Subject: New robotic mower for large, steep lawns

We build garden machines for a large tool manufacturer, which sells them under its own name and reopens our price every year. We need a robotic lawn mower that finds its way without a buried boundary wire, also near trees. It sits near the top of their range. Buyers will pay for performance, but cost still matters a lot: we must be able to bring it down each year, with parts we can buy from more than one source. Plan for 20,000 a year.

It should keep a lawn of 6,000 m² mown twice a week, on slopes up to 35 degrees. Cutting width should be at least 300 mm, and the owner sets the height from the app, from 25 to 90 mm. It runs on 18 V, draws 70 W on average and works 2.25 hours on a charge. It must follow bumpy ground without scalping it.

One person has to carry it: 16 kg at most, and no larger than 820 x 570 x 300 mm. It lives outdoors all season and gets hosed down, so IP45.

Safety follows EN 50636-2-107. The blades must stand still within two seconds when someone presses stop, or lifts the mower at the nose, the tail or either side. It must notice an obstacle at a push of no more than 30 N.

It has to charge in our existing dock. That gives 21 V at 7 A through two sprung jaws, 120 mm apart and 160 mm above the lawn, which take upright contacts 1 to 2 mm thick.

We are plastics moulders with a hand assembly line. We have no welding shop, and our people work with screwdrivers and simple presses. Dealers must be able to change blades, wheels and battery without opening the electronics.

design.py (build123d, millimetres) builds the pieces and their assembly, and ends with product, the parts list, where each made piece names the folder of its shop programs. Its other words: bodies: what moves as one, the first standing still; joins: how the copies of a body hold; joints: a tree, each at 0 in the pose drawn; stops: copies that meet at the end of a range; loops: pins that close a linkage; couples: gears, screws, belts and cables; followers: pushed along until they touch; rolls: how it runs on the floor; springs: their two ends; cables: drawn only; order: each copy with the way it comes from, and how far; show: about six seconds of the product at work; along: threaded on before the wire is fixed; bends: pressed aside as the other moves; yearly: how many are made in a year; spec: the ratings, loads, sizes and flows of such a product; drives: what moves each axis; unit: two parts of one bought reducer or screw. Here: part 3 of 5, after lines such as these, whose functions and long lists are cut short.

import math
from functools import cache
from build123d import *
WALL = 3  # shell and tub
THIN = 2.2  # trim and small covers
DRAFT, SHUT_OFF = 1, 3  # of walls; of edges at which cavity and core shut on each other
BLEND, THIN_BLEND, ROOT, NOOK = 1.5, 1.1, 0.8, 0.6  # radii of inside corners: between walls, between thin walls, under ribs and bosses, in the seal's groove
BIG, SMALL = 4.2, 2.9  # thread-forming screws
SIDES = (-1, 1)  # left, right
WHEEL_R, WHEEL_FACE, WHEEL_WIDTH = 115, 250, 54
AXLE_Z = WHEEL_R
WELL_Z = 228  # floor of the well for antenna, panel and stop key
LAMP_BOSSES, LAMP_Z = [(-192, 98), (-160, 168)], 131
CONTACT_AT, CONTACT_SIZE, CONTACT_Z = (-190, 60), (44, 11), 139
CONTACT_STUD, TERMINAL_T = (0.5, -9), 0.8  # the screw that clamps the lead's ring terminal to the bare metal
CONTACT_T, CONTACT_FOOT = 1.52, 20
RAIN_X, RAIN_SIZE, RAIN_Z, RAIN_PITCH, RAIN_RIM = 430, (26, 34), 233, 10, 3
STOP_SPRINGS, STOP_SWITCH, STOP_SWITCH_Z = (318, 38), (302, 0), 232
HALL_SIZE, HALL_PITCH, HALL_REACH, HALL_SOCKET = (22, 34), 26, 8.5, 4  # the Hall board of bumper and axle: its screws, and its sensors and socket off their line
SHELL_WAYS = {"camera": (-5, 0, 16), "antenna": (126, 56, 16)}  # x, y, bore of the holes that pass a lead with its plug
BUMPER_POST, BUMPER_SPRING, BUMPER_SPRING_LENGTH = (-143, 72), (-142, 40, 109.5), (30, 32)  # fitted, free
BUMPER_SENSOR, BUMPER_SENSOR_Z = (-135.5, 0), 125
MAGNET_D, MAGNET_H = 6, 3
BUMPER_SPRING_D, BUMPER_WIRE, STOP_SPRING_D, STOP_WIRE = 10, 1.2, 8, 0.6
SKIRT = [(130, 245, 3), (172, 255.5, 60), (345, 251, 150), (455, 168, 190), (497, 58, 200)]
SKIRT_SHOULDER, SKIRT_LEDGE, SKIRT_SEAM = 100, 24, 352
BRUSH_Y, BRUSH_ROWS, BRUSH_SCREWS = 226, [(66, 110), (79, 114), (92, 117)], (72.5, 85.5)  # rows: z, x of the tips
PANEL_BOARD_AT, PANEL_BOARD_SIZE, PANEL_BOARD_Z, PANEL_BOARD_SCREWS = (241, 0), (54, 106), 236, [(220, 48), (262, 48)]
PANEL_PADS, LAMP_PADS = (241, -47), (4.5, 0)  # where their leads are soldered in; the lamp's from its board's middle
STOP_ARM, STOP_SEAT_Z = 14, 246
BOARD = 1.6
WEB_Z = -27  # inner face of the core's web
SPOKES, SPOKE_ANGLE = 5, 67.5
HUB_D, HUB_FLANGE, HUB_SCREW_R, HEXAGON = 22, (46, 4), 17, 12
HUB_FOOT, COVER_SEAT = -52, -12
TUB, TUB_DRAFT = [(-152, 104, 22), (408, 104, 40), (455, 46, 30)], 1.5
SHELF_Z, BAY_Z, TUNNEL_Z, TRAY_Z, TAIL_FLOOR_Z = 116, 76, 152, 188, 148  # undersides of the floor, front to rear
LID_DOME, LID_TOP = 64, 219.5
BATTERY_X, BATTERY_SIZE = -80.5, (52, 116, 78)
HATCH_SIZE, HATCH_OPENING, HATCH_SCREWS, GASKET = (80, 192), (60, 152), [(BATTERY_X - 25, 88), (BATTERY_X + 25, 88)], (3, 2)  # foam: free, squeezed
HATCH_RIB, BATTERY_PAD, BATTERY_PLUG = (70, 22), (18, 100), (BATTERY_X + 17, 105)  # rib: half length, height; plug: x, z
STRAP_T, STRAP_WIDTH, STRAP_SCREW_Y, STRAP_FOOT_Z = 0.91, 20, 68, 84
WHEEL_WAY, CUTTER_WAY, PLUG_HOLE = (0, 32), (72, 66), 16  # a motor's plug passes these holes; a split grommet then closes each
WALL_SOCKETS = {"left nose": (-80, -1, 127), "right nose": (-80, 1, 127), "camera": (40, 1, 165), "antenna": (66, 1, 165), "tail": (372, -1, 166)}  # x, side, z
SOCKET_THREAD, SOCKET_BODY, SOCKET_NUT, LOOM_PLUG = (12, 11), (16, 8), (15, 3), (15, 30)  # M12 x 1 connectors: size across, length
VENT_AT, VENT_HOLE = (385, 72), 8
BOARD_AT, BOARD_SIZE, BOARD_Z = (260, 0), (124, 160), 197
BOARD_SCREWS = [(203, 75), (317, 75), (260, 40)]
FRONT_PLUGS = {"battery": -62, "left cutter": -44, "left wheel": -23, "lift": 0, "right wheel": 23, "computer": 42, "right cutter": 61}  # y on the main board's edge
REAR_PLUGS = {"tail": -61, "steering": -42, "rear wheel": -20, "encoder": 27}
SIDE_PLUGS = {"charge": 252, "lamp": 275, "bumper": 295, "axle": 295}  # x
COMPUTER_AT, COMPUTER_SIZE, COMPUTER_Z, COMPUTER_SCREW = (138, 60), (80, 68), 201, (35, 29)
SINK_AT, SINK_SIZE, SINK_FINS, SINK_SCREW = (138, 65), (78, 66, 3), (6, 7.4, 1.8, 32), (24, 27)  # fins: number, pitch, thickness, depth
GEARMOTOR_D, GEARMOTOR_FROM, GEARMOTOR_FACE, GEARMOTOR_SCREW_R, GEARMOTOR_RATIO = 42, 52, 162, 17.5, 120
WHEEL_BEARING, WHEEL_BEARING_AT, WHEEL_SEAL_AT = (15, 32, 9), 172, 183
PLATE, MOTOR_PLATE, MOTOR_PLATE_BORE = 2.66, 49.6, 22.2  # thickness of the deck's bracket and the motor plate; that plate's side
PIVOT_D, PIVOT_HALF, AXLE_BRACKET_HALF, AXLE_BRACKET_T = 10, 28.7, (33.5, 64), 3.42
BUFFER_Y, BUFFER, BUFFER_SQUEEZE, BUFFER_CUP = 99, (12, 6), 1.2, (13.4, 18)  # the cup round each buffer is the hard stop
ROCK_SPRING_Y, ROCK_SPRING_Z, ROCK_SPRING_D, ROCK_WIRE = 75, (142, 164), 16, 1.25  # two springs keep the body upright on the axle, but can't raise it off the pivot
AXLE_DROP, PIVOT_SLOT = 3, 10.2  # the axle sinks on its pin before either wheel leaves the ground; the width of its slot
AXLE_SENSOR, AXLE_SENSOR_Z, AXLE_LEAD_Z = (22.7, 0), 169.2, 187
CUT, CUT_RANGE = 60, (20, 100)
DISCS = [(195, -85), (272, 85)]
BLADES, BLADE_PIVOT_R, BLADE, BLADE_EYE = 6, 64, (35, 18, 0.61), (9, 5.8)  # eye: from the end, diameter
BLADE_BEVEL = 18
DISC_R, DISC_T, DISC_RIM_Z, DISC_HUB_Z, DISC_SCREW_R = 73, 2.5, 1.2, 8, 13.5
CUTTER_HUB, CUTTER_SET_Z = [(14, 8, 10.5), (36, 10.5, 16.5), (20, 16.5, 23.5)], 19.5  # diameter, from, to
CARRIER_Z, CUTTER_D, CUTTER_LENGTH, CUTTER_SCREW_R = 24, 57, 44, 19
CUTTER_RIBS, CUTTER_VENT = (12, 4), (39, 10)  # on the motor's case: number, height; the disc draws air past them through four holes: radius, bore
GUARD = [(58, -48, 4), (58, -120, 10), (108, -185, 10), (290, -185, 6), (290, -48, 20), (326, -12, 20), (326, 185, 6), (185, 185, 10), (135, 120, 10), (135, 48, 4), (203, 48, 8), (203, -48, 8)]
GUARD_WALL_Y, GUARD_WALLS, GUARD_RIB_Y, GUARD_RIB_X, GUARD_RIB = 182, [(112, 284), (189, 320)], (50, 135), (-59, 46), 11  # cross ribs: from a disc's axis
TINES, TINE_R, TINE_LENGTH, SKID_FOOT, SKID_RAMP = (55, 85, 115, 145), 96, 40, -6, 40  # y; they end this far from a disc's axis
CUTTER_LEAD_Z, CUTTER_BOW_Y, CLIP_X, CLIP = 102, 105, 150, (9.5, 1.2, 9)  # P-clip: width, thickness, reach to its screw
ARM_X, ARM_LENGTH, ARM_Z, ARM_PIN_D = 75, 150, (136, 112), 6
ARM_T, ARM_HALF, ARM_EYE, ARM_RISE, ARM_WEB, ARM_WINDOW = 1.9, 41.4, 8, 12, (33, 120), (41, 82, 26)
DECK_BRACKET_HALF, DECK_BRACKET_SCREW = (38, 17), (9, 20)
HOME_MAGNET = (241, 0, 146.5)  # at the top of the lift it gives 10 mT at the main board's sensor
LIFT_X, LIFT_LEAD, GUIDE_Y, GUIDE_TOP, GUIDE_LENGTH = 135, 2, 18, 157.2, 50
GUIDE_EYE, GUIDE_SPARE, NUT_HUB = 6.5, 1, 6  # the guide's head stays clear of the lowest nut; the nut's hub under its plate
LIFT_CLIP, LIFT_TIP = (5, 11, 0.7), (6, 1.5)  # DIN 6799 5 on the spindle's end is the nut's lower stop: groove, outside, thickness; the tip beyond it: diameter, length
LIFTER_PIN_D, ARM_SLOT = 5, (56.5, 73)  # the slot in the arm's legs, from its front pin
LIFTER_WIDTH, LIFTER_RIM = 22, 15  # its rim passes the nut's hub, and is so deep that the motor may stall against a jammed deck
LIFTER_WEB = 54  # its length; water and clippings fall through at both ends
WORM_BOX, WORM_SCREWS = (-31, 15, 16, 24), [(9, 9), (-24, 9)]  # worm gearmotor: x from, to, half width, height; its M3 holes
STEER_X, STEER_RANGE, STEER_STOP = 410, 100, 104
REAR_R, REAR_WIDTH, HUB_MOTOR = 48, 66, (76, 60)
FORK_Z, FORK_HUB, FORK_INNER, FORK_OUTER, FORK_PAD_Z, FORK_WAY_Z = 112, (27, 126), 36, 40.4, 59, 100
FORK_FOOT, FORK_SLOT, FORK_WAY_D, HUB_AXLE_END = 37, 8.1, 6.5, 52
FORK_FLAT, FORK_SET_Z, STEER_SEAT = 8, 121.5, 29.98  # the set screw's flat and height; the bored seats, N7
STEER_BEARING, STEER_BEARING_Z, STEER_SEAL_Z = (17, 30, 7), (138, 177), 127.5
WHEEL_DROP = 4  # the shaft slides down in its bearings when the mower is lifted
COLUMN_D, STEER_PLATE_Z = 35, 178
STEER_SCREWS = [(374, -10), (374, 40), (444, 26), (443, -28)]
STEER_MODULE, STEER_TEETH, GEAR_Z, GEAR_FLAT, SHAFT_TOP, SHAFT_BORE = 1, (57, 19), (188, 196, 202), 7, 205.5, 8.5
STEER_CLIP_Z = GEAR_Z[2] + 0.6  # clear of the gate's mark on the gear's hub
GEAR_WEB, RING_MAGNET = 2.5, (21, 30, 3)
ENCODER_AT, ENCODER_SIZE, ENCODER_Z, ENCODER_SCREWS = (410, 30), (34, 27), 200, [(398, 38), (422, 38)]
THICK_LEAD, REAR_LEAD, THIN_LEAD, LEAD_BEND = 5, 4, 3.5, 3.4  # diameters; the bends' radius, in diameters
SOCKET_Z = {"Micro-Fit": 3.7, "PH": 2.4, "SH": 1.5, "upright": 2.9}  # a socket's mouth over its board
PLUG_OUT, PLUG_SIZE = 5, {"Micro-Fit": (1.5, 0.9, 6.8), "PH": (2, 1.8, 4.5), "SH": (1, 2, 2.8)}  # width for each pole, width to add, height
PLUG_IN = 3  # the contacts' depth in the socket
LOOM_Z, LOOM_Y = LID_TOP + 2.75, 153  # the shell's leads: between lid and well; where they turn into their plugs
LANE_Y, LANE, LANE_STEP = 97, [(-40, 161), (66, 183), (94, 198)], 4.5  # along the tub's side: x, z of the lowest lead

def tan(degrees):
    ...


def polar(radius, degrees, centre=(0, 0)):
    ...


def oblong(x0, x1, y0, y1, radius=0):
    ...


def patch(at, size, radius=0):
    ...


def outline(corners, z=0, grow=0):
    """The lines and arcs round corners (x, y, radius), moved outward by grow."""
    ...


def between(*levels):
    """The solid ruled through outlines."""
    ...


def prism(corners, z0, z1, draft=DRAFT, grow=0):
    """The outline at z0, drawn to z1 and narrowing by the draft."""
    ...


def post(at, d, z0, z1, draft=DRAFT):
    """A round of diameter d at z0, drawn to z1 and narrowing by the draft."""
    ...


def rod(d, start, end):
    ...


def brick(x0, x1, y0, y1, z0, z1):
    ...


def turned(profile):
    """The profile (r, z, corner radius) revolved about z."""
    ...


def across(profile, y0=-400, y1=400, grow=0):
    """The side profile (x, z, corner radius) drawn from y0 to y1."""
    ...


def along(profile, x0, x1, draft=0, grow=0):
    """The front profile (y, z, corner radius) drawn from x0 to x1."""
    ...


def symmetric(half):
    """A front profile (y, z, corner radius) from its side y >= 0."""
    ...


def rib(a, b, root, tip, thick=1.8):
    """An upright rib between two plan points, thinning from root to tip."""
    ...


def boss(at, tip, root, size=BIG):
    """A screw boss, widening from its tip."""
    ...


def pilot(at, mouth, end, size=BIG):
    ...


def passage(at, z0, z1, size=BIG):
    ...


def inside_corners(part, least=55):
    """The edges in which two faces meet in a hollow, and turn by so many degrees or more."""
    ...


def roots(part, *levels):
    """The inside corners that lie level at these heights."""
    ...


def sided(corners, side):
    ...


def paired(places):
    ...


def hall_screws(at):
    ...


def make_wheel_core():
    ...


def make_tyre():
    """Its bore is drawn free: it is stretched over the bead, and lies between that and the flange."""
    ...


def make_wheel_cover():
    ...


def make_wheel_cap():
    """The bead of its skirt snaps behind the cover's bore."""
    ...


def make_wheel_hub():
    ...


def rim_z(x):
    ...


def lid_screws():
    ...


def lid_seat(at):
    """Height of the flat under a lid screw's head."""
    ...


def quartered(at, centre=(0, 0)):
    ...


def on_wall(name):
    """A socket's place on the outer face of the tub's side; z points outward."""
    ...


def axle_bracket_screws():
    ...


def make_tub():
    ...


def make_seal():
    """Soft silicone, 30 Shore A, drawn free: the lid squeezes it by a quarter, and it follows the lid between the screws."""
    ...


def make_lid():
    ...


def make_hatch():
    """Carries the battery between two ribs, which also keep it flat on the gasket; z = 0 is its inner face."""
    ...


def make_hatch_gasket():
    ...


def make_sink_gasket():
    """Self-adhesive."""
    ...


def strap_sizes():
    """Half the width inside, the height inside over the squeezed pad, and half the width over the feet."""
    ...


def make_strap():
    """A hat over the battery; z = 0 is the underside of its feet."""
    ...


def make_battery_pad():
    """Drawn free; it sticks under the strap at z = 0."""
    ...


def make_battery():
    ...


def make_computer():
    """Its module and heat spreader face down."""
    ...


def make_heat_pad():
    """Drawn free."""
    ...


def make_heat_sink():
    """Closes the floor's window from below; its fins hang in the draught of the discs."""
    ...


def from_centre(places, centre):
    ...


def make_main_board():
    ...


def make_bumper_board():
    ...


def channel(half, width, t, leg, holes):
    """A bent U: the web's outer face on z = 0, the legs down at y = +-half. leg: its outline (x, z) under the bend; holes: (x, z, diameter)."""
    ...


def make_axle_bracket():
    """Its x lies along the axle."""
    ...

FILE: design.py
def make_wheel_rotor():
    with BuildPart() as rotor:
        add(turned([(0, 56.1), (3, 56.1), (3, 63), (11, 63), (11, 107), (3, 107), (3, 122), (0, 122)]))
    return rotor.part


def make_wheel_shaft():
    """Planet carrier and output shaft, with a hexagon and an M6 hole."""
    hub, end = WHEEL_FACE + HUB_FOOT, WHEEL_FACE + WEB_Z + WALL - 0.3
    with BuildPart() as shaft:
        add(turned([(0, 122.5), (3.5, 122.5), (3.5, 115), (17.5, 115), (17.5, 149.9), (9.5, 149.9), (9.5, WHEEL_BEARING_AT), (7.5, WHEEL_BEARING_AT), (7.5, hub - 0.4), (7.1, hub), (0, hub)]))
        with BuildSketch(Plane.XY.offset(hub)):
            RegularPolygon(HEXAGON / 2, 6, major_radius=False)
        extrude(amount=end - hub)
        add(post((0, 0), 6, end, end - 18, 0), mode=Mode.SUBTRACT)
    return shaft.part


# ---------------------------------------------------------------- deck and lift

def arm_swing(cut):
    """Degrees by which the arms rise for that cut."""
    return math.degrees(math.asin((cut - CUT) / ARM_LENGTH))


def lift_travel(cut):
    """How far the lifter stands over its drawn place for that cut."""
    return round((LIFT_X - ARM_X) * tan(arm_swing(cut)), 1)


def deck_bracket_leg():
    wide, drop = DECK_BRACKET_HALF[1], ARM_Z[1] - TUNNEL_Z
    return [(-wide, -22, 3), (-9, drop - 10, 7), (9, drop - 10, 7), (wide, -22, 3)], [(0, z - TUNNEL_Z, ARM_PIN_D + 0.1) for z in ARM_Z]


def make_deck_bracket():
    half, wide = DECK_BRACKET_HALF
    with BuildPart() as bracket:
        add(channel(half, (-wide, wide), PLATE, *deck_bracket_leg()))
        add([passage(at, -PLATE, 0) for at in quartered(DECK_BRACKET_SCREW)], mode=Mode.SUBTRACT)
    return bracket.part


def arm_leg():
    """With a slot for the lifter's pin, which enters it at the far end."""
    pin, end, (near, far), half = -ARM_RISE - ARM_T, ARM_EYE + 0.5, ARM_SLOT, LIFTER_PIN_D / 2 + 0.1
    top, low = pin + ARM_EYE, pin - ARM_EYE
    slot = [(far - 2 * half - 0.2, low, 1), (far - 2 * half - 0.2, pin - half, 1), (near, pin - half, 2.4), (near, pin + half, 2.4), (far, pin + half, 2.4), (far, low, 1)]
    return ([(ARM_WEB[0], top, 1), (-end, top, 7.5), (-end, low, 7.5), *slot, (ARM_LENGTH + end, low, 7.5), (ARM_LENGTH + end, top, 7.5), (ARM_WEB[1], top, 1)],
            [(x, pin, ARM_PIN_D + 2) for x in (0, ARM_LENGTH)])


def make_deck_arm():
    """x = 0 at the front pin, z = 0 on the web; the lower arm is the same, turned over."""
    x0, x1, half = ARM_WINDOW
    with BuildPart() as arm:
        add(channel(ARM_HALF, ARM_WEB, ARM_T, *arm_leg()))
        add(prism(oblong(x0, x1, -half, half, 5), -ARM_T, 0, 0), mode=Mode.SUBTRACT)
    return arm.part


def cutter_screws():
    return [polar(CUTTER_SCREW_R, 90 * k) for k in range(4)]


def skid(x0, x1, y):
    """Hangs under the carrier's plate to below the blades; its front is a ramp that lifts the deck."""
    top, foot = CUT + CARRIER_Z, CUT + SKID_FOOT
    side = [(x0, top + 2), (x0, top), (x0 + (top - foot) / tan(SKID_RAMP), foot, 8), (x1 + 1, foot), (x1 + 1, top + 2)]
    return rib((x0 - 1, y), (x1, y), top + 1, foot - 1, WALL) & across(side)

def on_clip(side, disc):
    """A cutter lead's place in its clip, on its way from the motor to the bow; x lies along it."""
    way = Vector(disc[0] - CUTTER_WAY[0], disc[1] - side * CUTTER_BOW_Y)
    return Location(Plane(Vector(*disc, CUTTER_LEAD_Z) - way * ((disc[0] - CLIP_X) / way.X), x_dir=way, z_dir=(0, 0, 1)))


def clip_screw(side, disc):
    """Under the clip's tab."""
    return (on_clip(side, disc) * Pos(0, CLIP[2], -THICK_LEAD / 2 - CLIP[1])).position


def around(centre, places):
    return [(centre[0] + x, centre[1] + y) for x, y in places]


def make_carrier():
    """Carries the motors and guards the discs: a plate over them, a wall beside each, and tines ahead on which the deck rides over humps."""
    low, top = CUT + CARRIER_Z, CUT + CARRIER_Z + WALL
    x, half, crest = ARM_X + ARM_LENGTH, DECK_BRACKET_HALF[0], ARM_Z[0] + 8
    outer, (fence, middle) = half + 0.3, GUARD_RIB_Y
    cheek = across([(x - 19, low + 1), (x + 30, low + 1), (x + 9, crest, 7), (x - 9, crest, 7)])
    with BuildPart() as carrier:
        add(prism(GUARD, low, top))
        add([prism(oblong(x - 30, x + 40, min(k * outer, k * (outer - 4.2)), max(k * outer, k * (outer - 4.2))), low + 1, crest, 0.55) & cheek for k in SIDES])
        add([rib((x + dx, 2 - half), (x + dx, half - 2), top - 1, top + 16, 2.4) for dx in (-12, 16)] + [post(HOME_MAGNET, 15, top - 1, HOME_MAGNET[2], 1.5)])
        holes = [rod(ARM_PIN_D + 0.1, (x, -outer, z), (x, outer, z)) for z in ARM_Z]
        holes += [post(HOME_MAGNET, 10.4, low, HOME_MAGNET[2] - MAGNET_H - 2, 1.5), post(HOME_MAGNET, MAGNET_D + 0.2, HOME_MAGNET[2], HOME_MAGNET[2] - MAGNET_H, 0)]
        for side, disc, wall in zip(SIDES, DISCS, GUARD_WALLS):
            ends = {y: disc[0] - math.sqrt(TINE_R ** 2 - (y - abs(disc[1])) ** 2) for y in TINES}
            add([skid(end - TINE_LENGTH, end, side * y) for y, end in ends.items()] + [skid(*wall, side * GUARD_WALL_Y)])
            front, rear = disc[0] - TINE_R - TINE_LENGTH, disc[0] + GUARD_RIB_X[1]
            lines = [[(front + 4, fence), (rear + 1.1, fence)], [(front + 17, middle), (rear, middle)]]
            lines += [[(disc[0] + dx, half - 2 if abs(disc[0] + dx - x) < 19 else fence), (disc[0] + dx, GUARD_WALL_Y)] for dx in GUARD_RIB_X]
            clip = clip_screw(side, disc)
            add([rib(*sided(line, side), top - 1, top + GUARD_RIB, 2.2) for line in lines] + [boss(tuple(clip), clip.Z, top - 1)])
            holes += [post(disc, 22.2, low, top, 0), *(passage(at, low, top) for at in around(disc, cutter_screws())), pilot(tuple(clip), clip.Z, top - 0.5)]
            holes += [post(polar(CUTTER_VENT[0], 45 + 90 * k, disc), CUTTER_VENT[1], low, top, 0) for k in range(4)]
        fillet(roots(carrier.part, low, top), ROOT)
        add(holes, mode=Mode.SUBTRACT)
    return carrier.part


def make_cutter_motor():
    """z = 0 on its face; the shaft points down."""
    r = CUTTER_D / 2
    with BuildPart() as case:
        add(turned([(4.05, -2), (11, -2), (11, 0), (r, 0, 1), (r, CUTTER_LENGTH, 2), (0, CUTTER_LENGTH), (0, 42), (4.05, 42), (4.05, 35), (14.5, 35), (14.5, 8), (4.05, 8)]))
        with PolarLocations(0, CUTTER_RIBS[0], start_angle=180 / CUTTER_RIBS[0]):
            add(brick(r - 1, r + CUTTER_RIBS[1], -1, 1, 3, CUTTER_LENGTH - 3))
        add([post(at, 4, 0, 9, 0) for at in cutter_screws()], mode=Mode.SUBTRACT)
    return case.part


def make_cutter_rotor():
    end, screw = (z - CARRIER_Z - WALL for z in (DISC_HUB_Z + 1, CUTTER_SET_Z))
    with BuildPart() as rotor:
        add(turned([(0, end), (3.5, end), (3.99, end + 0.5), (3.99, 8.1), (14, 8.1), (14, 34.9), (3.99, 34.9), (3.99, 41.5), (0, 41.5)]))
        add(brick(3.5, 5, -4, 4, screw - 2.5, screw + 2.5), mode=Mode.SUBTRACT)  # a short flat, so that the hub can't drop off its set screw
    return rotor.part


def disc_screws():
    return [polar(DISC_SCREW_R, 60 + 120 * k) for k in range(3)]


def make_cutter_hub():
    (spigot, low, _), (flange, seat, neck), (hub, _, top) = CUTTER_HUB
    with BuildPart() as part:
        add(turned([(4.3, low), (spigot / 2 - 0.4, low), (spigot / 2, low + 0.4), (spigot / 2, seat), (flange / 2, seat), (flange / 2, neck), (hub / 2, neck), (hub / 2, top - 0.4), (hub / 2 - 0.4, top),
                    (4.3, top), (4, top - 0.3), (4, low + 0.3)]))
        add([post(at, 4, seat, neck, 0) for at in disc_screws()] + [rod(4, (0, 0, CUTTER_SET_Z), (hub, 0, CUTTER_SET_Z))], mode=Mode.SUBTRACT)
    return part.part


def blade_pivots():
    return [polar(BLADE_PIVOT_R, 360 / BLADES * k) for k in range(BLADES)]


def make_disc():
    rim, hub, t, bore = DISC_RIM_Z, DISC_HUB_Z, DISC_T, CUTTER_HUB[0][0] / 2 + 0.05
    with BuildPart() as disc:
        add(turned([(bore, hub), (24, hub, 10), (54, rim, 12), (DISC_R, rim, 1), (DISC_R - 0.1, rim + 5), (DISC_R - 2, rim + 5), (DISC_R - 2.1, rim + t), (54.3, rim + t, 10), (24.3, hub + t, 12), (bore, hub + t)]))
        add([post(at, 10, rim + 8.5, rim + 1, -DRAFT) for at in blade_pivots()])
        add([post(at, 5, rim, rim + 7, 0) for at in blade_pivots()] + [post(at, 4.4, hub, hub + t, 0) for at in disc_screws()], mode=Mode.SUBTRACT)
    return disc.part


def make_blade():
    """Origin in its eye; both long edges are ground."""
    (length, width, t), (end, eye) = BLADE, BLADE_EYE
    with BuildPart() as blade:
        add(along(symmetric([(width / 2, 0), (width / 2 - t / tan(BLADE_BEVEL), t)]), -end, length - end))
        with Locations((0, 0), (length - 2 * end, 0)):
            Hole(eye / 2)
    return blade.part


def lift_levels():
    """The nut's underside, the face on which the lifter lies, and the lifter's top."""
    top = GUIDE_TOP - lift_travel(CUT_RANGE[1])
    return GUIDE_TOP - GUIDE_LENGTH + GUIDE_SPARE - lift_travel(CUT_RANGE[0]), 2 * ARM_Z[0] - top, top


def lift_reach():
    """From the lift motor's face to the end of its thread, where the nut lands on the clip."""
    return round(TRAY_Z + WALL - (lift_levels()[0] - NUT_HUB + lift_travel(CUT_RANGE[0])), 1)


def make_lifter():
    """Its pins carry the upper arm. It only lies on the nut, so that the deck can always rise; it slides on the lift screw and the guide."""
    _, low, top = lift_levels()
    z, half = ARM_Z[0], ARM_HALF - ARM_T - 0.8
    plan = patch((0, 0), (LIFTER_WIDTH, 2 * half), WALL + ROOT)
    with BuildPart() as lifter:
        add(prism(patch((0, 0), (LIFTER_WIDTH - WALL, LIFTER_WEB)), z - WALL / 2, z + WALL / 2, 0))
        for k in SIDES:
            rim = z + k * LIFTER_RIM / 2
            add(prism(plan, z, rim, 0.6) - prism(plan, z, rim, -0.6, -WALL))
            add([post((0, k * GUIDE_Y), 11, z, end) for end in (low, top)] + [post((0, 0), 13.4, z, low if k < 0 else top)])
        add([rod(LIFTER_PIN_D, (0, k * (half - WALL / 2), z), (0, k * (ARM_HALF + 0.5), z)) for k in SIDES])
        add([post((0, k * GUIDE_Y), GUIDE_EYE, low, top, 0) for k in SIDES] + [post((0, 0), 8.5, low, top, 0)], mode=Mode.SUBTRACT)
    return lifter.part


def make_worm_motor():
    """Worm gearmotor: its shaft leaves the face z = 0 upward."""
    x0, x1, half, height = WORM_BOX
    with BuildPart() as case:
        add([prism(oblong(x0, x1, -half, half, 3), -height, 0, 0), rod(height - 0.4, (x0, 0, -height / 2), (x0 - 31, 0, -height / 2))])
        add([post((0, 0), 8.06, 0, -20, 0), post((0, 0), 20, -6, -14, 0)] + [post(at, 3, 0, -7, 0) for at in paired(WORM_SCREWS)], mode=Mode.SUBTRACT)
    return case.part


def worm_wheel():
    return turned([(0, -19.9), (4, -19.9), (4, -13.9), (9.8, -13.9), (9.8, -6.1), (4, -6.1), (4, 0.5), (0, 0.5)])


def make_lift_screw():
    reach, (groove, _, thick), (tip, length) = lift_reach(), LIFT_CLIP, LIFT_TIP
    far = reach + thick + 0.05
    with BuildPart() as screw:
        add([worm_wheel(), post((0, 0), 8, 0, reach, 0), post((0, 0), groove, reach, far, 0), post((0, 0), tip, far, far + length, 0)])
    return screw.part


def make_lift_nut(bore=8):
    """Threaded Tr8 x 2; its eye runs on the guide screw, on the side that no blade passes."""
    low, top, _ = lift_levels()
    with BuildPart() as nut:
        add(prism(oblong(-9, 9, -8, GUIDE_Y + 6, 5), low, low + WALL))
        add([post((0, GUIDE_Y), 11, low + 1, top - 0.4)] + [post((0, 0), 15, low + 1, end) for end in (low - NUT_HUB, top)])
        add(rib((0, 0), (0, GUIDE_Y), low + 1, top - 1, 2.6))
        add([post((0, GUIDE_Y), GUIDE_EYE, low, top, 0), post((0, 0), bore, low - NUT_HUB, top, 0)], mode=Mode.SUBTRACT)
    return nut.part


# ---------------------------------------------------------------- steering and rear wheel: origin under the column

def steer_pitch():
    return STEER_MODULE * sum(STEER_TEETH) / 2


def involute(teeth, z0, z1, backlash=0.12):
    """A spur gear of 20 degrees with a tooth on +x."""
    m, angle = STEER_MODULE, math.radians(20)
    pitch = m * teeth / 2
    base, root, tip = pitch * math.cos(angle), pitch - 1.25 * m, pitch + m
    spread = lambda r: (a := math.acos(min(base / r, 1))) - math.tan(a)
    half = lambda r: math.degrees((math.pi * m / 2 - backlash) / (2 * pitch) - spread(pitch) + spread(r))
    edges = []
    for k in range(teeth):
        middle = 360 * k / teeth
        rise, fall = ([Vector(*polar(r, middle + way * half(r)), z0) for r in (root, pitch, tip)] for way in SIDES)
        edges += [Edge.make_three_point_arc(*rise), Edge.make_line(rise[2], fall[2]), Edge.make_three_point_arc(*fall[::-1]),
                  Edge.make_line(fall[0], Vector(*polar(root, middle + 360 / teeth - half(root)), z0))]
    return Solid.extrude(Face(Wire(edges)), (0, 0, z1 - z0))


def flatted(d, flat, z0, z1):
    """A round with a flat toward +x."""
    return post((0, 0), d, z0, z1, 0) - brick(flat, d, -d, d, z0, z1)


def make_steering_gear():
    """Tight on the shaft's two flats. It holds the lift switches shut until the wheel drops; then its hub lands on the upper bearing."""
    low, high, top = GEAR_Z
    web, (bore, _, ring) = high - GEAR_WEB, RING_MAGNET
    lug, waist = STEER_PLATE_Z + WALL + WHEEL_DROP + 0.5, (low + top) / 2
    with BuildPart() as gear:
        add(Rot(Z=-90) * involute(STEER_TEETH[0], low, high))
        add(turned([(0, low), (25.2, low), (25, web, THIN_BLEND), (0, web)]), mode=Mode.SUBTRACT)
        add([post((0, 0), bore - 0.1, low, top, 0), post((0, 0), bore + 2.5, high - 1, top - ring)])  # hub, and the magnet's seat
        fillet(roots(gear.part, web, high), THIN_BLEND)
        add(prism(oblong(19, 26, -1.5, 1.5), high - 2, lug))  # the lug for the stops
        for end in (low, top):  # the bore is tightest in its middle
            add(post((0, 0), STEER_BEARING[0] - 0.16, waist, end, -0.52) & prism(patch((0, 0), (2 * GEAR_FLAT - 0.09, 20)), waist, end, -0.52), mode=Mode.SUBTRACT)
    return gear.part


def pinion_bore(z0, z1):
    """Tight on the motor's shaft of 6 with its flat."""
    return flatted(5.975, 2.49, z0, z1)


def make_steering_pinion():
    with BuildPart() as pinion:
        add(Rot(Z=-90) * involute(STEER_TEETH[1], *GEAR_Z[:2]))
        add(pinion_bore(*GEAR_Z[:2]), mode=Mode.SUBTRACT)
    return pinion.part


def make_steering_output():
    with BuildPart() as shaft:
        add([worm_wheel(), post((0, 0), 6, 0, GEAR_Z[0] - STEER_PLATE_Z, 0), flatted(6, 2.5, GEAR_Z[0] - STEER_PLATE_Z, GEAR_Z[1] - STEER_PLATE_Z + 1)])
    return shaft.part


def make_steering_housing(stock=0):
    """stock: what the moulding leaves in the two seats, which are bored."""
    (lower, upper), width, r, foot, top = STEER_BEARING_Z, STEER_BEARING[2], STEER_SEAT / 2, STEER_SEAL_Z - 0.5, STEER_PLATE_Z + WALL
    seat, draft = r - stock, stock / 3
    motor = (0, -steer_pitch())
    screws, posts = from_centre(STEER_SCREWS, (STEER_X, 0)), from_centre(ENCODER_SCREWS, (STEER_X, 0))
    with BuildPart() as housing:
        add(prism([(-43, -58, 8), (28, -58, 10), (39, -34, 10), (39, 46, 16), (-43, 46, 8)], STEER_PLATE_Z, top))
        add([post((0, 0), COLUMN_D, foot, STEER_PLATE_Z + 1, -0.55), post((0, 0), COLUMN_D + 1, top - 1, upper + width)])
        fillet(inside_corners(housing.part), BLEND)
        add([boss(at, ENCODER_Z, top - 1, SMALL) for at in posts] + [Rot(Z=k * STEER_STOP) * prism(oblong(16.8, 23.5, min(k * 1.5, k * 6), max(k * 1.5, k * 6)), top - 1, GEAR_Z[1] - GEAR_WEB - WHEEL_DROP - 0.5) for k in SIDES])
        add([rib(polar(COLUMN_D / 2 - 1, math.degrees(math.atan2(y, x))), polar(math.hypot(x, y) - 6, math.degrees(math.atan2(y, x))), STEER_PLATE_Z + 1, STEER_PLATE_Z - 12, 2.2) for x, y in screws])
        add(turned([(0, foot), (r + 0.5, foot), (seat, foot + 0.5 + stock), (seat - draft, lower + width), (r - 1.2, lower + width), (r - 1.65, upper), (seat - draft, upper),
                    (seat, upper + width - 0.5 - stock), (r + 0.5, upper + width), (0, upper + width)]), mode=Mode.SUBTRACT)
        holes = [passage(at, STEER_PLATE_Z, top) for at in screws] + [pilot(at, ENCODER_Z, top, SMALL) for at in posts]
        add(holes + [post(motor, 10, STEER_PLATE_Z, top, 0)] + [post(at, 3.4, STEER_PLATE_Z, top, 0) for at in around(motor, paired(WORM_SCREWS))], mode=Mode.SUBTRACT)
    return housing.part


def shaft_profile():
    """Radius and height: the press seat for the fork, the seal's track, the sliding seat of the bearings, the gear's seat and the clip's groove."""
    r, hub, clip = STEER_BEARING[0] / 2, FORK_HUB[1], STEER_CLIP_Z
    lower, upper = STEER_BEARING_Z[0], GEAR_Z[0]
    return [(r - 0.5, FORK_Z), (r + 0.015, FORK_Z + 1), (r + 0.015, hub), (10, hub), (10, lower - 1), (9.6, lower), (r - 0.02, lower), (r - 0.02, upper), (r - 0.05, upper + 0.5), (r - 0.05, clip),
            (6, clip), (6, clip + 1.35), (r - 0.05, clip + 1.35), (r - 0.05, SHAFT_TOP - 0.6), (r - 0.65, SHAFT_TOP)]


def make_steering_shaft():
    bore = SHAFT_BORE / 2
    with BuildPart() as shaft:
        add(turned([(bore, FORK_Z + 0.7), (bore + 0.7, FORK_Z), *shaft_profile(), (bore + 0.7, SHAFT_TOP), (bore, SHAFT_TOP - 0.7)]))
        add([*(brick(k * GEAR_FLAT, k * 12, -10, 10, GEAR_Z[0], SHAFT_TOP) for k in SIDES), brick(FORK_FLAT, 12, -10, 10, FORK_Z, FORK_SET_Z + 3)], mode=Mode.SUBTRACT)
    return shaft.part


def fork_gap():
    return along(symmetric([(FORK_INNER - 0.4, FORK_FOOT), (FORK_INNER - 2.1, FORK_Z, 4)]), -40, 40)


def fork_width(z):
    """The legs' edges lean, since the die's halves shut along them."""
    return 30 - 2 * (z - FORK_FOOT) * tan(SHUT_OFF)


def fork_casting():
    hub_d, hub_top = FORK_HUB
    levels = [outline(patch((0, 0), (fork_width(z), 2 * (FORK_OUTER + 0.7 - (z - FORK_FOOT) * tan(1.1))), 3), z) for z in (FORK_FOOT, FORK_Z + 5)]
    with BuildPart() as fork:
        add([between(*levels), post((0, 0), hub_d + 0.3, FORK_Z, hub_top, 2)])
        add([rib((0, k * 12), (0, k * (FORK_OUTER - 5)), FORK_Z + 4, FORK_Z + 10, 4) for k in SIDES])
        add(fork_gap(), mode=Mode.SUBTRACT)
        add(post((0, 0), STEER_BEARING[0] - 0.8, FORK_Z, hub_top, 1.8), mode=Mode.SUBTRACT)
    return fork.part


def make_fork():
    with BuildPart() as fork:
        add(fork_casting())
        for k in SIDES:  # milled: the faces for the axle's shoulders and washers, and the slots for its flats
            add([brick(-20, 20, k * 30, k * FORK_INNER, 30, FORK_PAD_Z), brick(-20, 20, k * FORK_OUTER, k * 50, 30, FORK_PAD_Z), brick(-FORK_SLOT / 2, FORK_SLOT / 2, k * 30, k * 50, 30, REAR_R + 5)], mode=Mode.SUBTRACT)
        add([post((0, 0), STEER_BEARING[0], FORK_Z, FORK_HUB[1], 0), rod(FORK_WAY_D, (0, -30, FORK_WAY_Z), (0, -50, FORK_WAY_Z)),
             rod(4, (0, 0, FORK_SET_Z), (FORK_HUB[0], 0, FORK_SET_Z))], mode=Mode.SUBTRACT)
    return fork.part


def make_hub_axle():
    """The hub motor's stator and its M10 axle with flats of 8, along z."""
    end = HUB_AXLE_END
    half = [(5, end), (5, FORK_INNER), (7.5, FORK_INNER), (7.5, 21.9), (31, 21.9)]
    with BuildPart() as axle:
        add(turned([(0, end), *half, *((r, -z) for r, z in half[::-1]), (0, -end)]))
        add([brick(k * 4, k * 6, -6, 6, j * FORK_INNER, j * end) for k in SIDES for j in SIDES], mode=Mode.SUBTRACT)
    return axle.part


def make_hub_shell():
    r, half = HUB_MOTOR[0] / 2, HUB_MOTOR[1] / 2
    side = [(32, 22), (7.55, 22), (7.55, half + 3), (16, half + 3), (18, half), (r, half, 1)]
    with BuildPart() as shell:
        add(turned(side + [(c[0], -c[1], *c[2:]) for c in side[::-1]]))
    return shell.part


def make_rear_tyre():
    """Bonded to the hub motor's shell."""
    r, half, blocks = HUB_MOTOR[0] / 2 + 0.05, REAR_WIDTH / 2, 12
    with BuildPart() as tyre:
        add(turned([(r, -HUB_MOTOR[1] / 2), (r + 0.8, -half + 2), (REAR_R - 3, -half, 2), (REAR_R - 3, half, 2), (r + 0.8, half - 2), (r, HUB_MOTOR[1] / 2)]))
        for k in SIDES:
            band = turned([(REAR_R - 4, 0), (REAR_R, 0), (REAR_R, k * (half - 8)), (REAR_R - 2.5, k * (half - 2.5)), (REAR_R - 4, k * (half - 2.5))])
            block = band & prism(oblong(REAR_R - 6, REAR_R + 1, -7, 7), 0, k * half)
            with PolarLocations(0, blocks, start_angle=(k + 1) * 90 / blocks):
                add(block)
    return tyre.part


# ---------------------------------------------------------------- standard parts

@cache
def make_screw(d, length, head, height, point=0.0, socket=0.0):
    """The head bears on z = 0. point: length of a thread-forming screw's tip; socket: a hexagon in place of the cross."""
    tip = [(0.1 * d, -length), (d / 2, point - length)] if point else [(0.39 * d, -length), (d / 2, 0.12 * d - length)]
    with BuildPart() as screw:
        add(turned([(0, -length), *tip, (d / 2, 0), (head / 2, 0), (head / 2, height * (0.2 if socket else 0.55)), (head * 0.3, height), (0, height)]))
        with BuildSketch(Plane.XY.offset(height)):
            if socket:
                RegularPolygon(socket / 2, 6, major_radius=False)
            else:
                Rectangle(d, d / 5)
                Rectangle(d / 5, d)
        extrude(amount=-0.6 * height, mode=Mode.SUBTRACT)
    return screw.part


def make_tapping(d, length):
    return make_screw(d, length, round(1.9 * d, 1), round(0.83 * d, 1), 0.8 * d)


def make_button(d, length):
    """ISO 7380."""
    return make_screw(d, length, {3: 5.7, 4: 7.6, 6: 10.5}[d], 0.55 * d, socket={3: 2, 4: 2.5, 6: 4}[d])


def make_ring(bore, outside, height):
    with BuildPart() as ring:
        with BuildSketch():
            Circle(outside / 2)
            Circle(bore / 2, mode=Mode.SUBTRACT)
        extrude(amount=height)
    return ring.part


def make_nut(d, flats, height):
    with BuildPart() as nut:
        with BuildSketch():
            RegularPolygon(flats / 2, 6, major_radius=False)
            Circle(d / 2, mode=Mode.SUBTRACT)
        extrude(amount=height)
    return nut.part


def make_race(bearing, outer):
    bore, outside, width = bearing
    split = bore + (outside - bore) * 0.32
    return make_ring(split + 0.06, outside, width) if outer else make_ring(bore, split, width)


def make_lip_seal(bore, outside, width):
    """Drawn free: its lip presses on the shaft, and its rim in the seat."""
    r, far = bore / 2, outside / 2 + 0.15
    with BuildPart() as seal:
        add(turned([(r + 0.4, 0), (far, 0), (far, width), (far - 1.2, width), (far - 1.2, 1.2), (r + 1.2, 1.2), (r + 1, width - 1), (r - 0.1, width - 1.6)]))
    return seal.part


def make_e_clip(groove, outside, thick):
    with BuildPart() as clip:
        with BuildSketch():
            Circle(outside / 2)
            Circle(groove / 2, mode=Mode.SUBTRACT)
            Polygon((0, -0.42 * groove), (outside, -0.55 * groove), (outside, 0.55 * groove), (0, 0.42 * groove), align=None, mode=Mode.SUBTRACT)
        extrude(amount=thick)
    return clip.part


def make_clevis_pin(d, grip, groove, clip):
    """The head bears on z = 0; the groove begins at z = -grip."""
    r, far = d / 2 - 0.02, grip + clip + 0.05
    with BuildPart() as pin:
        add(turned([(0, 2.5), (r + 1.6, 2.5), (r + 2, 2.1), (r + 2, 0), (r, 0), (r, -grip), (groove / 2, -grip), (groove / 2, -far), (r, -far), (r, -far - 1), (r - 0.6, -far - 1.6), (0, -far - 1.6)]))
    return pin.part


def make_bush(bore, length):
    """Flanged polymer bush, 0.04 tight in its hole; the flange's back is z = 0."""
    r = bore / 2
    with BuildPart() as bush:
        add(turned([(r + 0.02, -1), (r + 3, -1), (r + 3, 0), (r + 1.02, 0), (r + 1.02, length - 0.3), (r + 0.7, length), (r + 0.02, length)]))
    return bush.part


def make_shoulder_screw(shoulder, length, thread, head, socket):
    """M4, with its head on z = 0. head: diameter, height."""
    with BuildPart() as screw:
        add(turned([(0, head[1]), (head[0] / 2 - 0.5, head[1]), (head[0] / 2, head[1] - 0.5), (head[0] / 2, 0), (shoulder / 2, 0), (shoulder / 2, -length), (2, -length), (2, -length - thread), (0, -length - thread)]))
        with BuildSketch(Plane.XY.offset(head[1])):
            RegularPolygon(socket / 2, 6, major_radius=False)
        extrude(amount=-2, mode=Mode.SUBTRACT)
    return screw.part


def make_set_screw(length):
    with BuildPart() as screw:
        add(turned([(0, 0), (2, 0), (2, 0.5 - length), (1.5, -length), (0, -length)]))
        with BuildSketch():
            RegularPolygon(1, 6, major_radius=False)
        extrude(amount=-2, mode=Mode.SUBTRACT)
    return screw.part


def make_insert():
    with BuildPart() as insert:
        add(post((0, 0), 5, 0, -6, 0))
        Hole(2)
    return insert.part


def make_grommet(hole, cable=0, nose=1.5):
    """In a wall from z = 0 to 3; drawn free, it grips its cable. nose: how far it stands out below."""
    r, seat = max(cable / 2 - 0.25, 0), hole / 2
    with BuildPart() as grommet:
        add(turned([(r, -nose), (seat + 0.2, -nose), (seat + 0.8, 0), (seat + 0.1, 0), (seat + 0.1, WALL), (seat + 2, WALL), (seat + 1.6, WALL + 1.5), (r, WALL + 1.5)]))
    return grommet.part


def make_wall_socket():
    """Goes through the wall from inside; the wall's outer face is z = 0."""
    (thread, length), (body, depth) = SOCKET_THREAD, SOCKET_BODY
    with BuildPart() as body_and_thread:
        add(turned([(0, length), (thread / 2 - 0.5, length), (thread / 2, length - 0.5), (thread / 2, -WALL), (body / 2, -WALL), (body / 2, -WALL - 3), (thread / 2, -WALL - 3), (thread / 2, -WALL - depth), (0, -WALL - depth)]))
    return body_and_thread.part


def make_loom_plug():
    """Placed like its socket, on whose thread its ring is screwed."""
    (d, length), (thread, reach), mouth = LOOM_PLUG, SOCKET_THREAD, SOCKET_NUT[1] + 0.6
    with BuildPart() as plug:
        add(turned([(thread / 2, mouth), (d / 2, mouth), (d / 2, mouth + 12), (d / 2 - 1, mouth + 13), (d / 2 - 1, mouth + length, 1), (0, mouth + length), (0, reach + 0.6), (thread / 2, reach + 0.6)]))
    return plug.part


def make_p_clip():
    """x lies along its cable."""
    (width, t, reach), r = CLIP, THICK_LEAD / 2
    with BuildPart() as clip:
        add([rod(2 * (r + t), (-width / 2, 0, 0), (width / 2, 0, 0)), brick(-width / 2, width / 2, 0, reach + 5, -r - t, t - r)])
        add([rod(2 * r, (-width, 0, 0), (width, 0, 0)), passage((0, reach), -r - t, 0)], mode=Mode.SUBTRACT)
    return clip.part


def make_sleeve(hole, length):
    """Push-in grommet for the rear wheel's cable, drawn free; its flange lies under z = 0."""
    r = REAR_LEAD / 2 + 0.05
    far = hole / 2 + 0.2 * (hole / 2 - r)
    with BuildPart() as sleeve:
        add(turned([(r + 0.5, -1.2), (far + 1.2, -1.2), (far + 1.2, 0), (far, 0), (far, length - 0.6), (far - 0.5, length), (r, length), (r, 0)]))
    return sleeve.part


def make_magnet():
    with BuildPart() as magnet:
        add(post((0, 0), MAGNET_D, 0, MAGNET_H, 0))
    return magnet.part


def make_o_ring(bore, cord):
    with BuildPart() as ring:
        Torus((bore + cord) / 2, cord / 2)
    return ring.part


def make_buffer():
    with BuildPart() as buffer:
        add(post((0, 0), BUFFER[0], 0, -BUFFER[1], 9))
    return buffer.part


def make_bumper_spring():
    return make_ring(BUMPER_SPRING_D - 2 * BUMPER_WIRE, BUMPER_SPRING_D, BUMPER_SPRING_LENGTH[0])


def make_rock_spring():
    return make_ring(ROCK_SPRING_D - 2 * ROCK_WIRE, ROCK_SPRING_D, ROCK_SPRING_Z[1] - ROCK_SPRING_Z[0])


def make_stop_spring():
    return make_ring(STOP_SPRING_D - 2 * STOP_WIRE, STOP_SPRING_D, STOP_SEAT_Z - WELL_Z)


# ---------------------------------------------------------------- cables

def make_plug(kind, poles):
    """The part that stands out of the socket, along x, with its key."""
    pitch, margin, height = PLUG_SIZE[kind]
    with BuildPart() as plug:
        add(along(patch((0, 0), (pitch * poles + margin, height), 0.4), 0.4, PLUG_OUT))
        add(brick(0.4, PLUG_OUT - 1, -1.2, 1.2, 0, height / 2 + 1))
    return plug.part


def at_socket(name, kind, side=1):
    """The mouth of a socket on the main board's edge; x points out of it."""
    x, y, z = BOARD_SIZE[0] / 2, BOARD_SIZE[1] / 2, BOARD_Z + BOARD + SOCKET_Z[kind]
    if name in SIDE_PLUGS:
        return Location((SIDE_PLUGS[name], side * y, z), side * 90)
    return Location((BOARD_AT[0] - x, FRONT_PLUGS[name], z), 180) if name in FRONT_PLUGS else Location((BOARD_AT[0] + x, REAR_PLUGS[name], z))


def lead(d, *route):
    """A cable of straight runs and round bends through the corners. A body's name stands before the corners that move with it."""
    body, corners = "frame", []
    for item in route:
        if isinstance(item, str):
            body = item
        else:
            corners.append((body, Vector(item)))
    runs = [b - a for (_, a), (_, b) in zip(corners, corners[1:])]
    marks = [(*corners[0], runs[0])]
    for (body, here), before, after in zip(corners[1:], runs, runs[1:]):
        come, go, half = before.normalized(), after.normalized(), math.radians(before.get_angle(after)) / 2
        back = min(max(LEAD_BEND * d * math.tan(half), 1.5), before.length - 0.2, after.length - 0.2)
        middle = (body, here + (go - come) * (back / 2 / (1 + math.cos(half))), come + go)
        marks += [middle] if half < 0.001 else [(body, here - come * back, come), *[middle] * (half > 0.4), (body, here + go * back, go)]
    marks.append((*corners[-1], runs[-1]))
    return {"d": d, "finish": "black rubber", "through": [[body, [round(v, 2) for v in at], [round(v, 3) for v in way.normalized()]] for body, at, way in marks]}


def socket(name, kind, run=20, side=1):
    """The last run of a lead, through its plug into the main board's socket."""
    return [(at_socket(name, kind, side) * Pos(X=x)).position for x in (run, -PLUG_IN)]


def side_socket(name, kind, side, level):
    """Along the tub's side, as the level-th lead from below, to the main board."""
    lane = [*LANE, (SIDE_PLUGS[name] - 32, BOARD_Z + 5)]
    return *((x, side * LANE_Y, z + level * LANE_STEP) for x, z in lane), *socket(name, kind, LANE_Y - BOARD_SIZE[1] / 2, side)


def into_plug(name, aside=0):
    """The last run of a shell's lead, into its plug on the tub's side."""
    return [(on_wall(name) * Pos(aside, 0, z)).position for z in (LOOM_Y - TUB[0][1], SOCKET_NUT[1] + LOOM_PLUG[1] - 2)]


def from_socket(name, run, aside=0):
    """The first run of a wall socket's lead, inside the tub."""
    return [(on_wall(name) * Pos(aside, 0, -WALL - SOCKET_BODY[1] - z)).position for z in (-2, run)]


def wheel_lead(side, hand):
    """Its belly in the tube lets the axle drop."""
    x, y, lane = WHEEL_WAY[0], side * WHEEL_WAY[1], side * (WORM_BOX[2] + THICK_LEAD)
    return lead(THICK_LEAD, "axle", (x, side * GEARMOTOR_FROM, AXLE_Z), (x, y - side * AXLE_DROP, AXLE_Z - AXLE_DROP), "frame", (x, y, TUNNEL_Z - 7),
                (x, y, TUNNEL_Z), (x, y, 174), (90, lane, 200), (150, lane, 200), *socket(f"{hand} wheel", "Micro-Fit"))


def cutter_lead(side, hand, disc):
    """Clipped to the carrier. The bow from there to the tub lets the deck rise and fall, and is too short to reach round the guard."""
    clip, x, way, top = on_clip(side, disc), CUTTER_WAY[0], side * CUTTER_WAY[1], COMPUTER_Z + 8
    motor = (disc[0] - CLIP_X) / clip.x_axis.direction.X - CUTTER_D / 2
    return lead(THICK_LEAD, "deck", *((clip * Pos(X=run)).position for run in (motor, 0)), "frame", (x, side * CUTTER_BOW_Y, CUTTER_LEAD_Z), (x, way, CUTTER_LEAD_Z), (x, way, TUNNEL_Z),
                (x, way, top), (COMPUTER_AT[0] + 30, way, top), *socket(f"{hand} cutter", "Micro-Fit", 10))


def nose_leads(side, hand):
    """A lamp's and a contact's lead share a plug, and part again behind its socket."""
    name, z, step = f"{hand} nose", WALL_SOCKETS[f"{hand} nose"][2], THIN_LEAD / 2 + 0.25
    pads, ahead = ((on_lamp(side) * Pos(LAMP_PADS[0] + run, LAMP_PADS[1], BOARD + THIN_LEAD / 2)).position for run in (0, 18))
    barrel, behind = ((on_terminal(side) * Pos(run, 0, 2.1)).position for run in (12, 27))
    return [lead(THIN_LEAD, pads, ahead, (-116, side * LOOM_Y, z + 3), *into_plug(name, -step)),
            lead(THIN_LEAD, barrel, behind, (-158, side * 108, z - 3), (-112, side * (LOOM_Y + 5), z - 2), into_plug(name, step)[0] + Vector(0, side * 5), into_plug(name, step)[1]),
            lead(THIN_LEAD, *from_socket(name, 14, step), (-62, side * 84, 149), *side_socket("charge", "Micro-Fit", side, 0)),
            lead(THIN_LEAD, *from_socket(name, 14, -step), (-66, side * 84, 152), *side_socket("lamp", "PH", side, 1))]


def roof_leads():
    """Those of camera and antenna, outside the tub and inside it."""
    (cx, cy, _), (ax, ay, _) = SHELL_WAYS.values()
    over_lid, port, edge = rim_z(cx) + WALL + 4.2, COMPUTER_Z + BOARD, COMPUTER_AT[0] - COMPUTER_SIZE[0] / 2 + 8
    return [
        lead(THICK_LEAD, (-56, cy, 229), (cx, cy, 229), (cx, cy, over_lid), (cx, LOOM_Y + 3, over_lid), into_plug("camera")[0] + Vector(0, 3), into_plug("camera")[1]),
        lead(THICK_LEAD, *from_socket("camera", 40), (86, 48, port + THICK_LEAD / 2), (edge, 48, port + THICK_LEAD / 2)),
        lead(THIN_LEAD, (ax, 30, 236), (ax, ay - 10, 236), (ax, ay + 6, LOOM_Z), (ax, 110, LOOM_Z), (ax - 14, LOOM_Y, WALL_SOCKETS["antenna"][2]), *into_plug("antenna")),
        lead(THIN_LEAD, *from_socket("antenna", 14), (84, 80, port + THIN_LEAD / 2), (edge, 80, port + THIN_LEAD / 2)),
    ]

def tail_leads():
    """Panel, stop switch and rain sensor share one loom and plug."""
    x, step, board, rain = WALL_SOCKETS["tail"][0], THIN_LEAD + 0.5, PANEL_BOARD_Z - THIN_LEAD / 2, RAIN_Z - WALL - 2
    down = lambda k: [(x + k * step, -106, LOOM_Z), (x + k * step, -LOOM_Y, 186), *into_plug("tail", k * step)]
    return [
        lead(THIN_LEAD, (*PANEL_PADS, board), (PANEL_PADS[0], -5, board), (266, -5, board), (286, -5, LOOM_Z), (x - step, -5, LOOM_Z), *down(-1)),
        lead(THIN_LEAD, (*STOP_SWITCH, STOP_SWITCH_Z + 2), (*STOP_SWITCH, LOOM_Z), (x, 0, LOOM_Z), *down(0)),
        lead(THIN_LEAD, (RAIN_X, 0, rain), (x + step, 0, rain), *down(1)),
        lead(THICK_LEAD, *from_socket("tail", 22), *socket("tail", "SH", 24)),
    ]


def battery_lead():
    """Its loop lets the hatch down far enough to pull the plug."""
    (x, z), y = BATTERY_PLUG, PLUG_IN - BATTERY_SIZE[1] / 2
    return lead(THICK_LEAD, (x, y, z), (x, -85, z), (x - 50, -85, z), (x - 50, -85, 143), (x, -66, 160), (-30, -66, 170), (40, -76, 177), (85, -76, 201), (150, -76, 201), *socket("battery", "Micro-Fit"))


def axle_lead():
    """From the axle's Hall board, over the right wheel's lead, to the tub's side."""
    x = AXLE_SENSOR[0] + HALL_SOCKET
    return lead(THIN_LEAD, (x, 0, AXLE_SENSOR_Z + BOARD + SOCKET_Z["upright"]), (x, 0, AXLE_LEAD_Z), (x, LANE_Y, AXLE_LEAD_Z), *side_socket("axle", "SH", 1, 2)[1:])


def cables():
    port, hall, nose = COMPUTER_Z + BOARD + THIN_LEAD / 2, (BUMPER_SENSOR[0] + HALL_SOCKET, 0), BUMPER_SENSOR_Z + 19
    motor_end, motor_z, bow_y = STEER_X + WORM_BOX[0] - 31, STEER_PLATE_Z - WORM_BOX[3] / 2, -HUB_AXLE_END - 3 * REAR_LEAD - 0.5
    under_lid = LID_TOP - WALL - REAR_LEAD / 2 - 1
    return [
        battery_lead(), axle_lead(), *roof_leads(), *tail_leads(),
        *(cable for side, hand, disc in zip(SIDES, ("left", "right"), DISCS) for cable in (wheel_lead(side, hand), cutter_lead(side, hand, disc), *nose_leads(side, hand))),
        # its contacts go into their plug after it is threaded through the steering shaft
        lead(REAR_LEAD, "fork", (STEER_X, -HUB_AXLE_END, REAR_R), (STEER_X, bow_y, REAR_R), (STEER_X, bow_y, FORK_WAY_Z), (STEER_X, 0, FORK_WAY_Z), "frame", (STEER_X, 0, under_lid), (370, 0, under_lid),
             *socket("rear wheel", "Micro-Fit")),
        lead(THIN_LEAD, (motor_end, -steer_pitch(), motor_z), (motor_end - 12.5, -steer_pitch(), motor_z), *socket("steering", "PH", 13.5)),
        lead(THIN_LEAD, (ENCODER_AT[0] - ENCODER_SIZE[0] / 2, REAR_PLUGS["encoder"], ENCODER_Z + BOARD + SOCKET_Z["SH"]), *socket("encoder", "SH")),
        lead(THIN_LEAD, (LIFT_X + WORM_BOX[1], 0, TRAY_Z + WALL + WORM_BOX[3] / 2), *socket("lift", "PH")),
        lead(THIN_LEAD, *((COMPUTER_AT[0] + run, FRONT_PLUGS["computer"], port) for run in (30, 41)), *socket("computer", "PH", 8)),
        lead(THIN_LEAD, (*hall, BUMPER_SENSOR_Z + BOARD + SOCKET_Z["upright"]), (*hall, nose), (hall[0], -LANE_Y, nose), *side_socket("bumper", "SH", -1, 2)),
    ]


# ---------------------------------------------------------------- places

def upright(at, z):
    return Pos(at[0], at[1], z)


def inverted(at, z):
    return Pos(at[0], at[1], z) * Rot(X=180)


def aimed(point, way, x_dir=(0, 0, 1)):
    """Puts a piece's z along a level way."""
    return Location(Plane(point, x_dir=x_dir, z_dir=way))


def on_axle(side, y=0, angle=0):
    """z points outward along the front axle."""
    x, z = polar(1, angle)
    return aimed((0, side * y, AXLE_Z), (0, side, 0), (x, 0, z))


def on_rear_axle(side, y=0):
    return aimed((STEER_X, side * y, REAR_R), (0, side, 0), (1, 0, 0))


def on_skirt(side):
    z = BRUSH_ROWS[1][0]
    return aimed((SKIRT[0][0] - (SKIRT_SHOULDER - z) * tan(DRAFT), side * BRUSH_Y, z), (-1, 0, tan(DRAFT)), (tan(DRAFT), 0, 1))


def on_lamp(side):
    a, b = (Vector(x, side * y, LAMP_Z - BOARD) for x, y in LAMP_BOSSES)
    return Location(Plane((a + b) / 2, x_dir=(b - a).cross(Vector(0, 0, side)), z_dir=(0, 0, 1)))


def on_terminal(side):
    """Under a contact's foot, at its stud; z points down."""
    return inverted(around((CONTACT_AT[0], side * CONTACT_AT[1]), [CONTACT_STUD])[0], CONTACT_Z - THIN - CONTACT_T)


def arm_pins():
    return [(x, z) for z in ARM_Z for x in (ARM_X, ARM_X + ARM_LENGTH)]


def bumper_spring(side):
    """Its ends on the tub and on the bumper."""
    x, y, z = BUMPER_SPRING
    return (x, side * y, z), (x - BUMPER_SPRING_LENGTH[0], side * y, z)


if __name__ == "__main__":
    WHEELS = [on_axle(side, WHEEL_FACE, SPOKE_ANGLE) for side in SIDES]
    CUTTERS = [upright(at, CUT) for at in DISCS]
    BLADE_PLACES = [cutter * Rot(Z=360 / BLADES * k) * Pos(BLADE_PIVOT_R, 0, 0) for cutter in CUTTERS for k in range(BLADES)]
    LIFT, COLUMN, PINION = (LIFT_X, 0), (STEER_X, 0), (STEER_X, -steer_pitch())
    MOTOR_Z, HATCH_Z, SINK_Z = CUT + CARRIER_Z + WALL, BAY_Z - GASKET[1], TRAY_Z - GASKET[1]
    PIVOT_END, PIN_END = AXLE_BRACKET_HALF[0] + 0.65, ARM_HALF + 0.4
    long_screw, screw, short_screw = (make_tapping(BIG, length) for length in (16, 13, 9.5))
    small_screw, board_screw = make_tapping(SMALL, 9.5), make_tapping(SMALL, 8)
    m3, m4, insert, magnet = make_button(3, 8), make_button(4, 8), make_insert(), make_magnet()
    arm_bush, wall_socket, loom_plug = make_bush(ARM_PIN_D, 2), make_wall_socket(), make_loom_plug()
    core, tyre, cover, cap, hub = make_wheel_core(), make_tyre(), make_wheel_cover(), make_wheel_cap(), make_wheel_hub()
    arm, disc, blade, worm_motor = make_deck_arm(), make_disc(), make_blade(), make_worm_motor()
    blade_screw = make_shoulder_screw(5.5, DISC_RIM_Z, 5, (10, 2.4), 3)

    assembly = Compound(children=[
        Location() * make_tub(),  # Tub-1
        Location() * make_seal(),  # Lid seal-1
        Location() * make_lid(),  # Lid-1
        *[upright(at, lid_seat(at)) * long_screw for at in lid_screws()],  # Lid screw
        *[upright(at, TUNNEL_Z) * make_grommet(PLUG_HOLE, THICK_LEAD, 5) for at in paired([WHEEL_WAY, CUTTER_WAY])],  # Floor grommet
        *[on_wall(name) * wall_socket for name in WALL_SOCKETS if "nose" in name],  # Nose socket
        on_wall("camera") * wall_socket,  # Camera socket-1
        on_wall("antenna") * wall_socket,  # Antenna socket-1
        on_wall("tail") * wall_socket,  # Tail socket-1
        *[on_wall(name) * make_nut(SOCKET_THREAD[0], *SOCKET_NUT) for name in WALL_SOCKETS],  # Socket nut
        *[on_wall(name) * loom_plug for name in WALL_SOCKETS],  # Loom plug
        upright(VENT_AT, LID_TOP - WALL) * make_grommet(VENT_HOLE),  # Vent-1
        *[inverted(at, BAY_Z) * insert for at in paired(HATCH_SCREWS)],  # Hatch insert
        upright((BATTERY_X, 0), HATCH_Z) * make_hatch(),  # Hatch-1
        upright((BATTERY_X, 0), HATCH_Z) * make_hatch_gasket(),  # Hatch gasket-1
        upright((BATTERY_X, 0), HATCH_Z) * make_battery(),  # Battery-1
        upright((BATTERY_X, 0), STRAP_FOOT_Z) * make_strap(),  # Battery strap-1
        upright((BATTERY_X, 0), STRAP_FOOT_Z + strap_sizes()[1]) * make_battery_pad(),  # Battery pad-1
        *[upright((BATTERY_X, side * STRAP_SCREW_Y), STRAP_FOOT_Z + STRAP_T) * short_screw for side in SIDES],  # Strap screw
        *[inverted(at, HATCH_Z - WALL) * make_button(4, 10) for at in paired(HATCH_SCREWS)],  # Hatch screw
        upright(BOARD_AT, BOARD_Z) * make_main_board(),  # Main board-1
        *[upright(at, BOARD_Z + BOARD) * board_screw for at in paired(BOARD_SCREWS)],  # Main board screw
        *[at_socket(name, "Micro-Fit") * make_plug("Micro-Fit", 8) for name in ("left cutter", "left wheel", "right wheel", "right cutter", "rear wheel")],  # Motor plug
        *[at * make_plug("Micro-Fit", 6) for at in (at_socket("battery", "Micro-Fit"), Location((BATTERY_PLUG[0], -BATTERY_SIZE[1] / 2, BATTERY_PLUG[1]), -90))],  # Battery plug
        *[at_socket("charge", "Micro-Fit", side) * make_plug("Micro-Fit", 2) for side in SIDES],  # Charge plug
        at_socket("lift", "PH") * make_plug("PH", 6),  # Six-pole plug-1
        at_socket("computer", "PH") * make_plug("PH", 7),  # Seven-pole plug-1
        *[at_socket("lamp", "PH", side) * make_plug("PH", 2) for side in SIDES],  # Two-pole plug
        at_socket("steering", "PH") * make_plug("PH", 3),  # Three-pole plug-1
        at_socket("bumper", "SH", -1) * make_plug("SH", 4),  # Sensor plug-1
        at_socket("axle", "SH") * make_plug("SH", 4),  # Sensor plug-2
        at_socket("tail", "SH") * make_plug("SH", 12),  # Tail plug-1
        at_socket("encoder", "SH") * make_plug("SH", 8),  # Encoder plug-1
        upright(COMPUTER_AT, COMPUTER_Z) * make_computer(),  # Computer-1
        upright(COMPUTER_AT, SINK_Z) * make_heat_pad(),  # Heat pad-1
        upright(COMPUTER_AT, SINK_Z) * make_sink_gasket(),  # Sink gasket-1
        inverted(SINK_AT, SINK_Z) * make_heat_sink(),  # Heat sink-1
        *[inverted(at, SINK_Z - SINK_SIZE[2]) * small_screw for at in quartered(SINK_SCREW, SINK_AT)],  # Sink screw
        *[upright(at, COMPUTER_Z + BOARD) * board_screw for at in quartered(COMPUTER_SCREW, COMPUTER_AT)],  # Computer screw
        upright(BUMPER_SENSOR, BUMPER_SENSOR_Z) * make_bumper_board(),  # Bumper board-1
        *[upright(at, BUMPER_SENSOR_Z + BOARD) * board_screw for at in hall_screws(BUMPER_SENSOR)],  # Hall board screw
        upright(AXLE_SENSOR, AXLE_SENSOR_Z) * make_bumper_board(),  # Axle board-1
        *[upright(at, AXLE_SENSOR_Z + BOARD) * board_screw for at in hall_screws(AXLE_SENSOR)],  # Hall board screw

        Pos(0, 0, TUNNEL_Z) * Rot(Z=90) * make_axle_bracket(),  # Axle bracket-1
        *[inverted(at, TUNNEL_Z - AXLE_BRACKET_T) * screw for at in axle_bracket_screws()],  # Axle bracket screw
        *[aimed((k * (AXLE_BRACKET_HALF[0] - AXLE_BRACKET_T), 0, AXLE_Z), (k, 0, 0)) * make_bush(PIVOT_D, 4) for k in SIDES],  # Pivot bush
        aimed((PIVOT_END, 0, AXLE_Z), (1, 0, 0)) * make_clevis_pin(PIVOT_D, 2 * PIVOT_END, 8, 1),  # Pivot pin-1
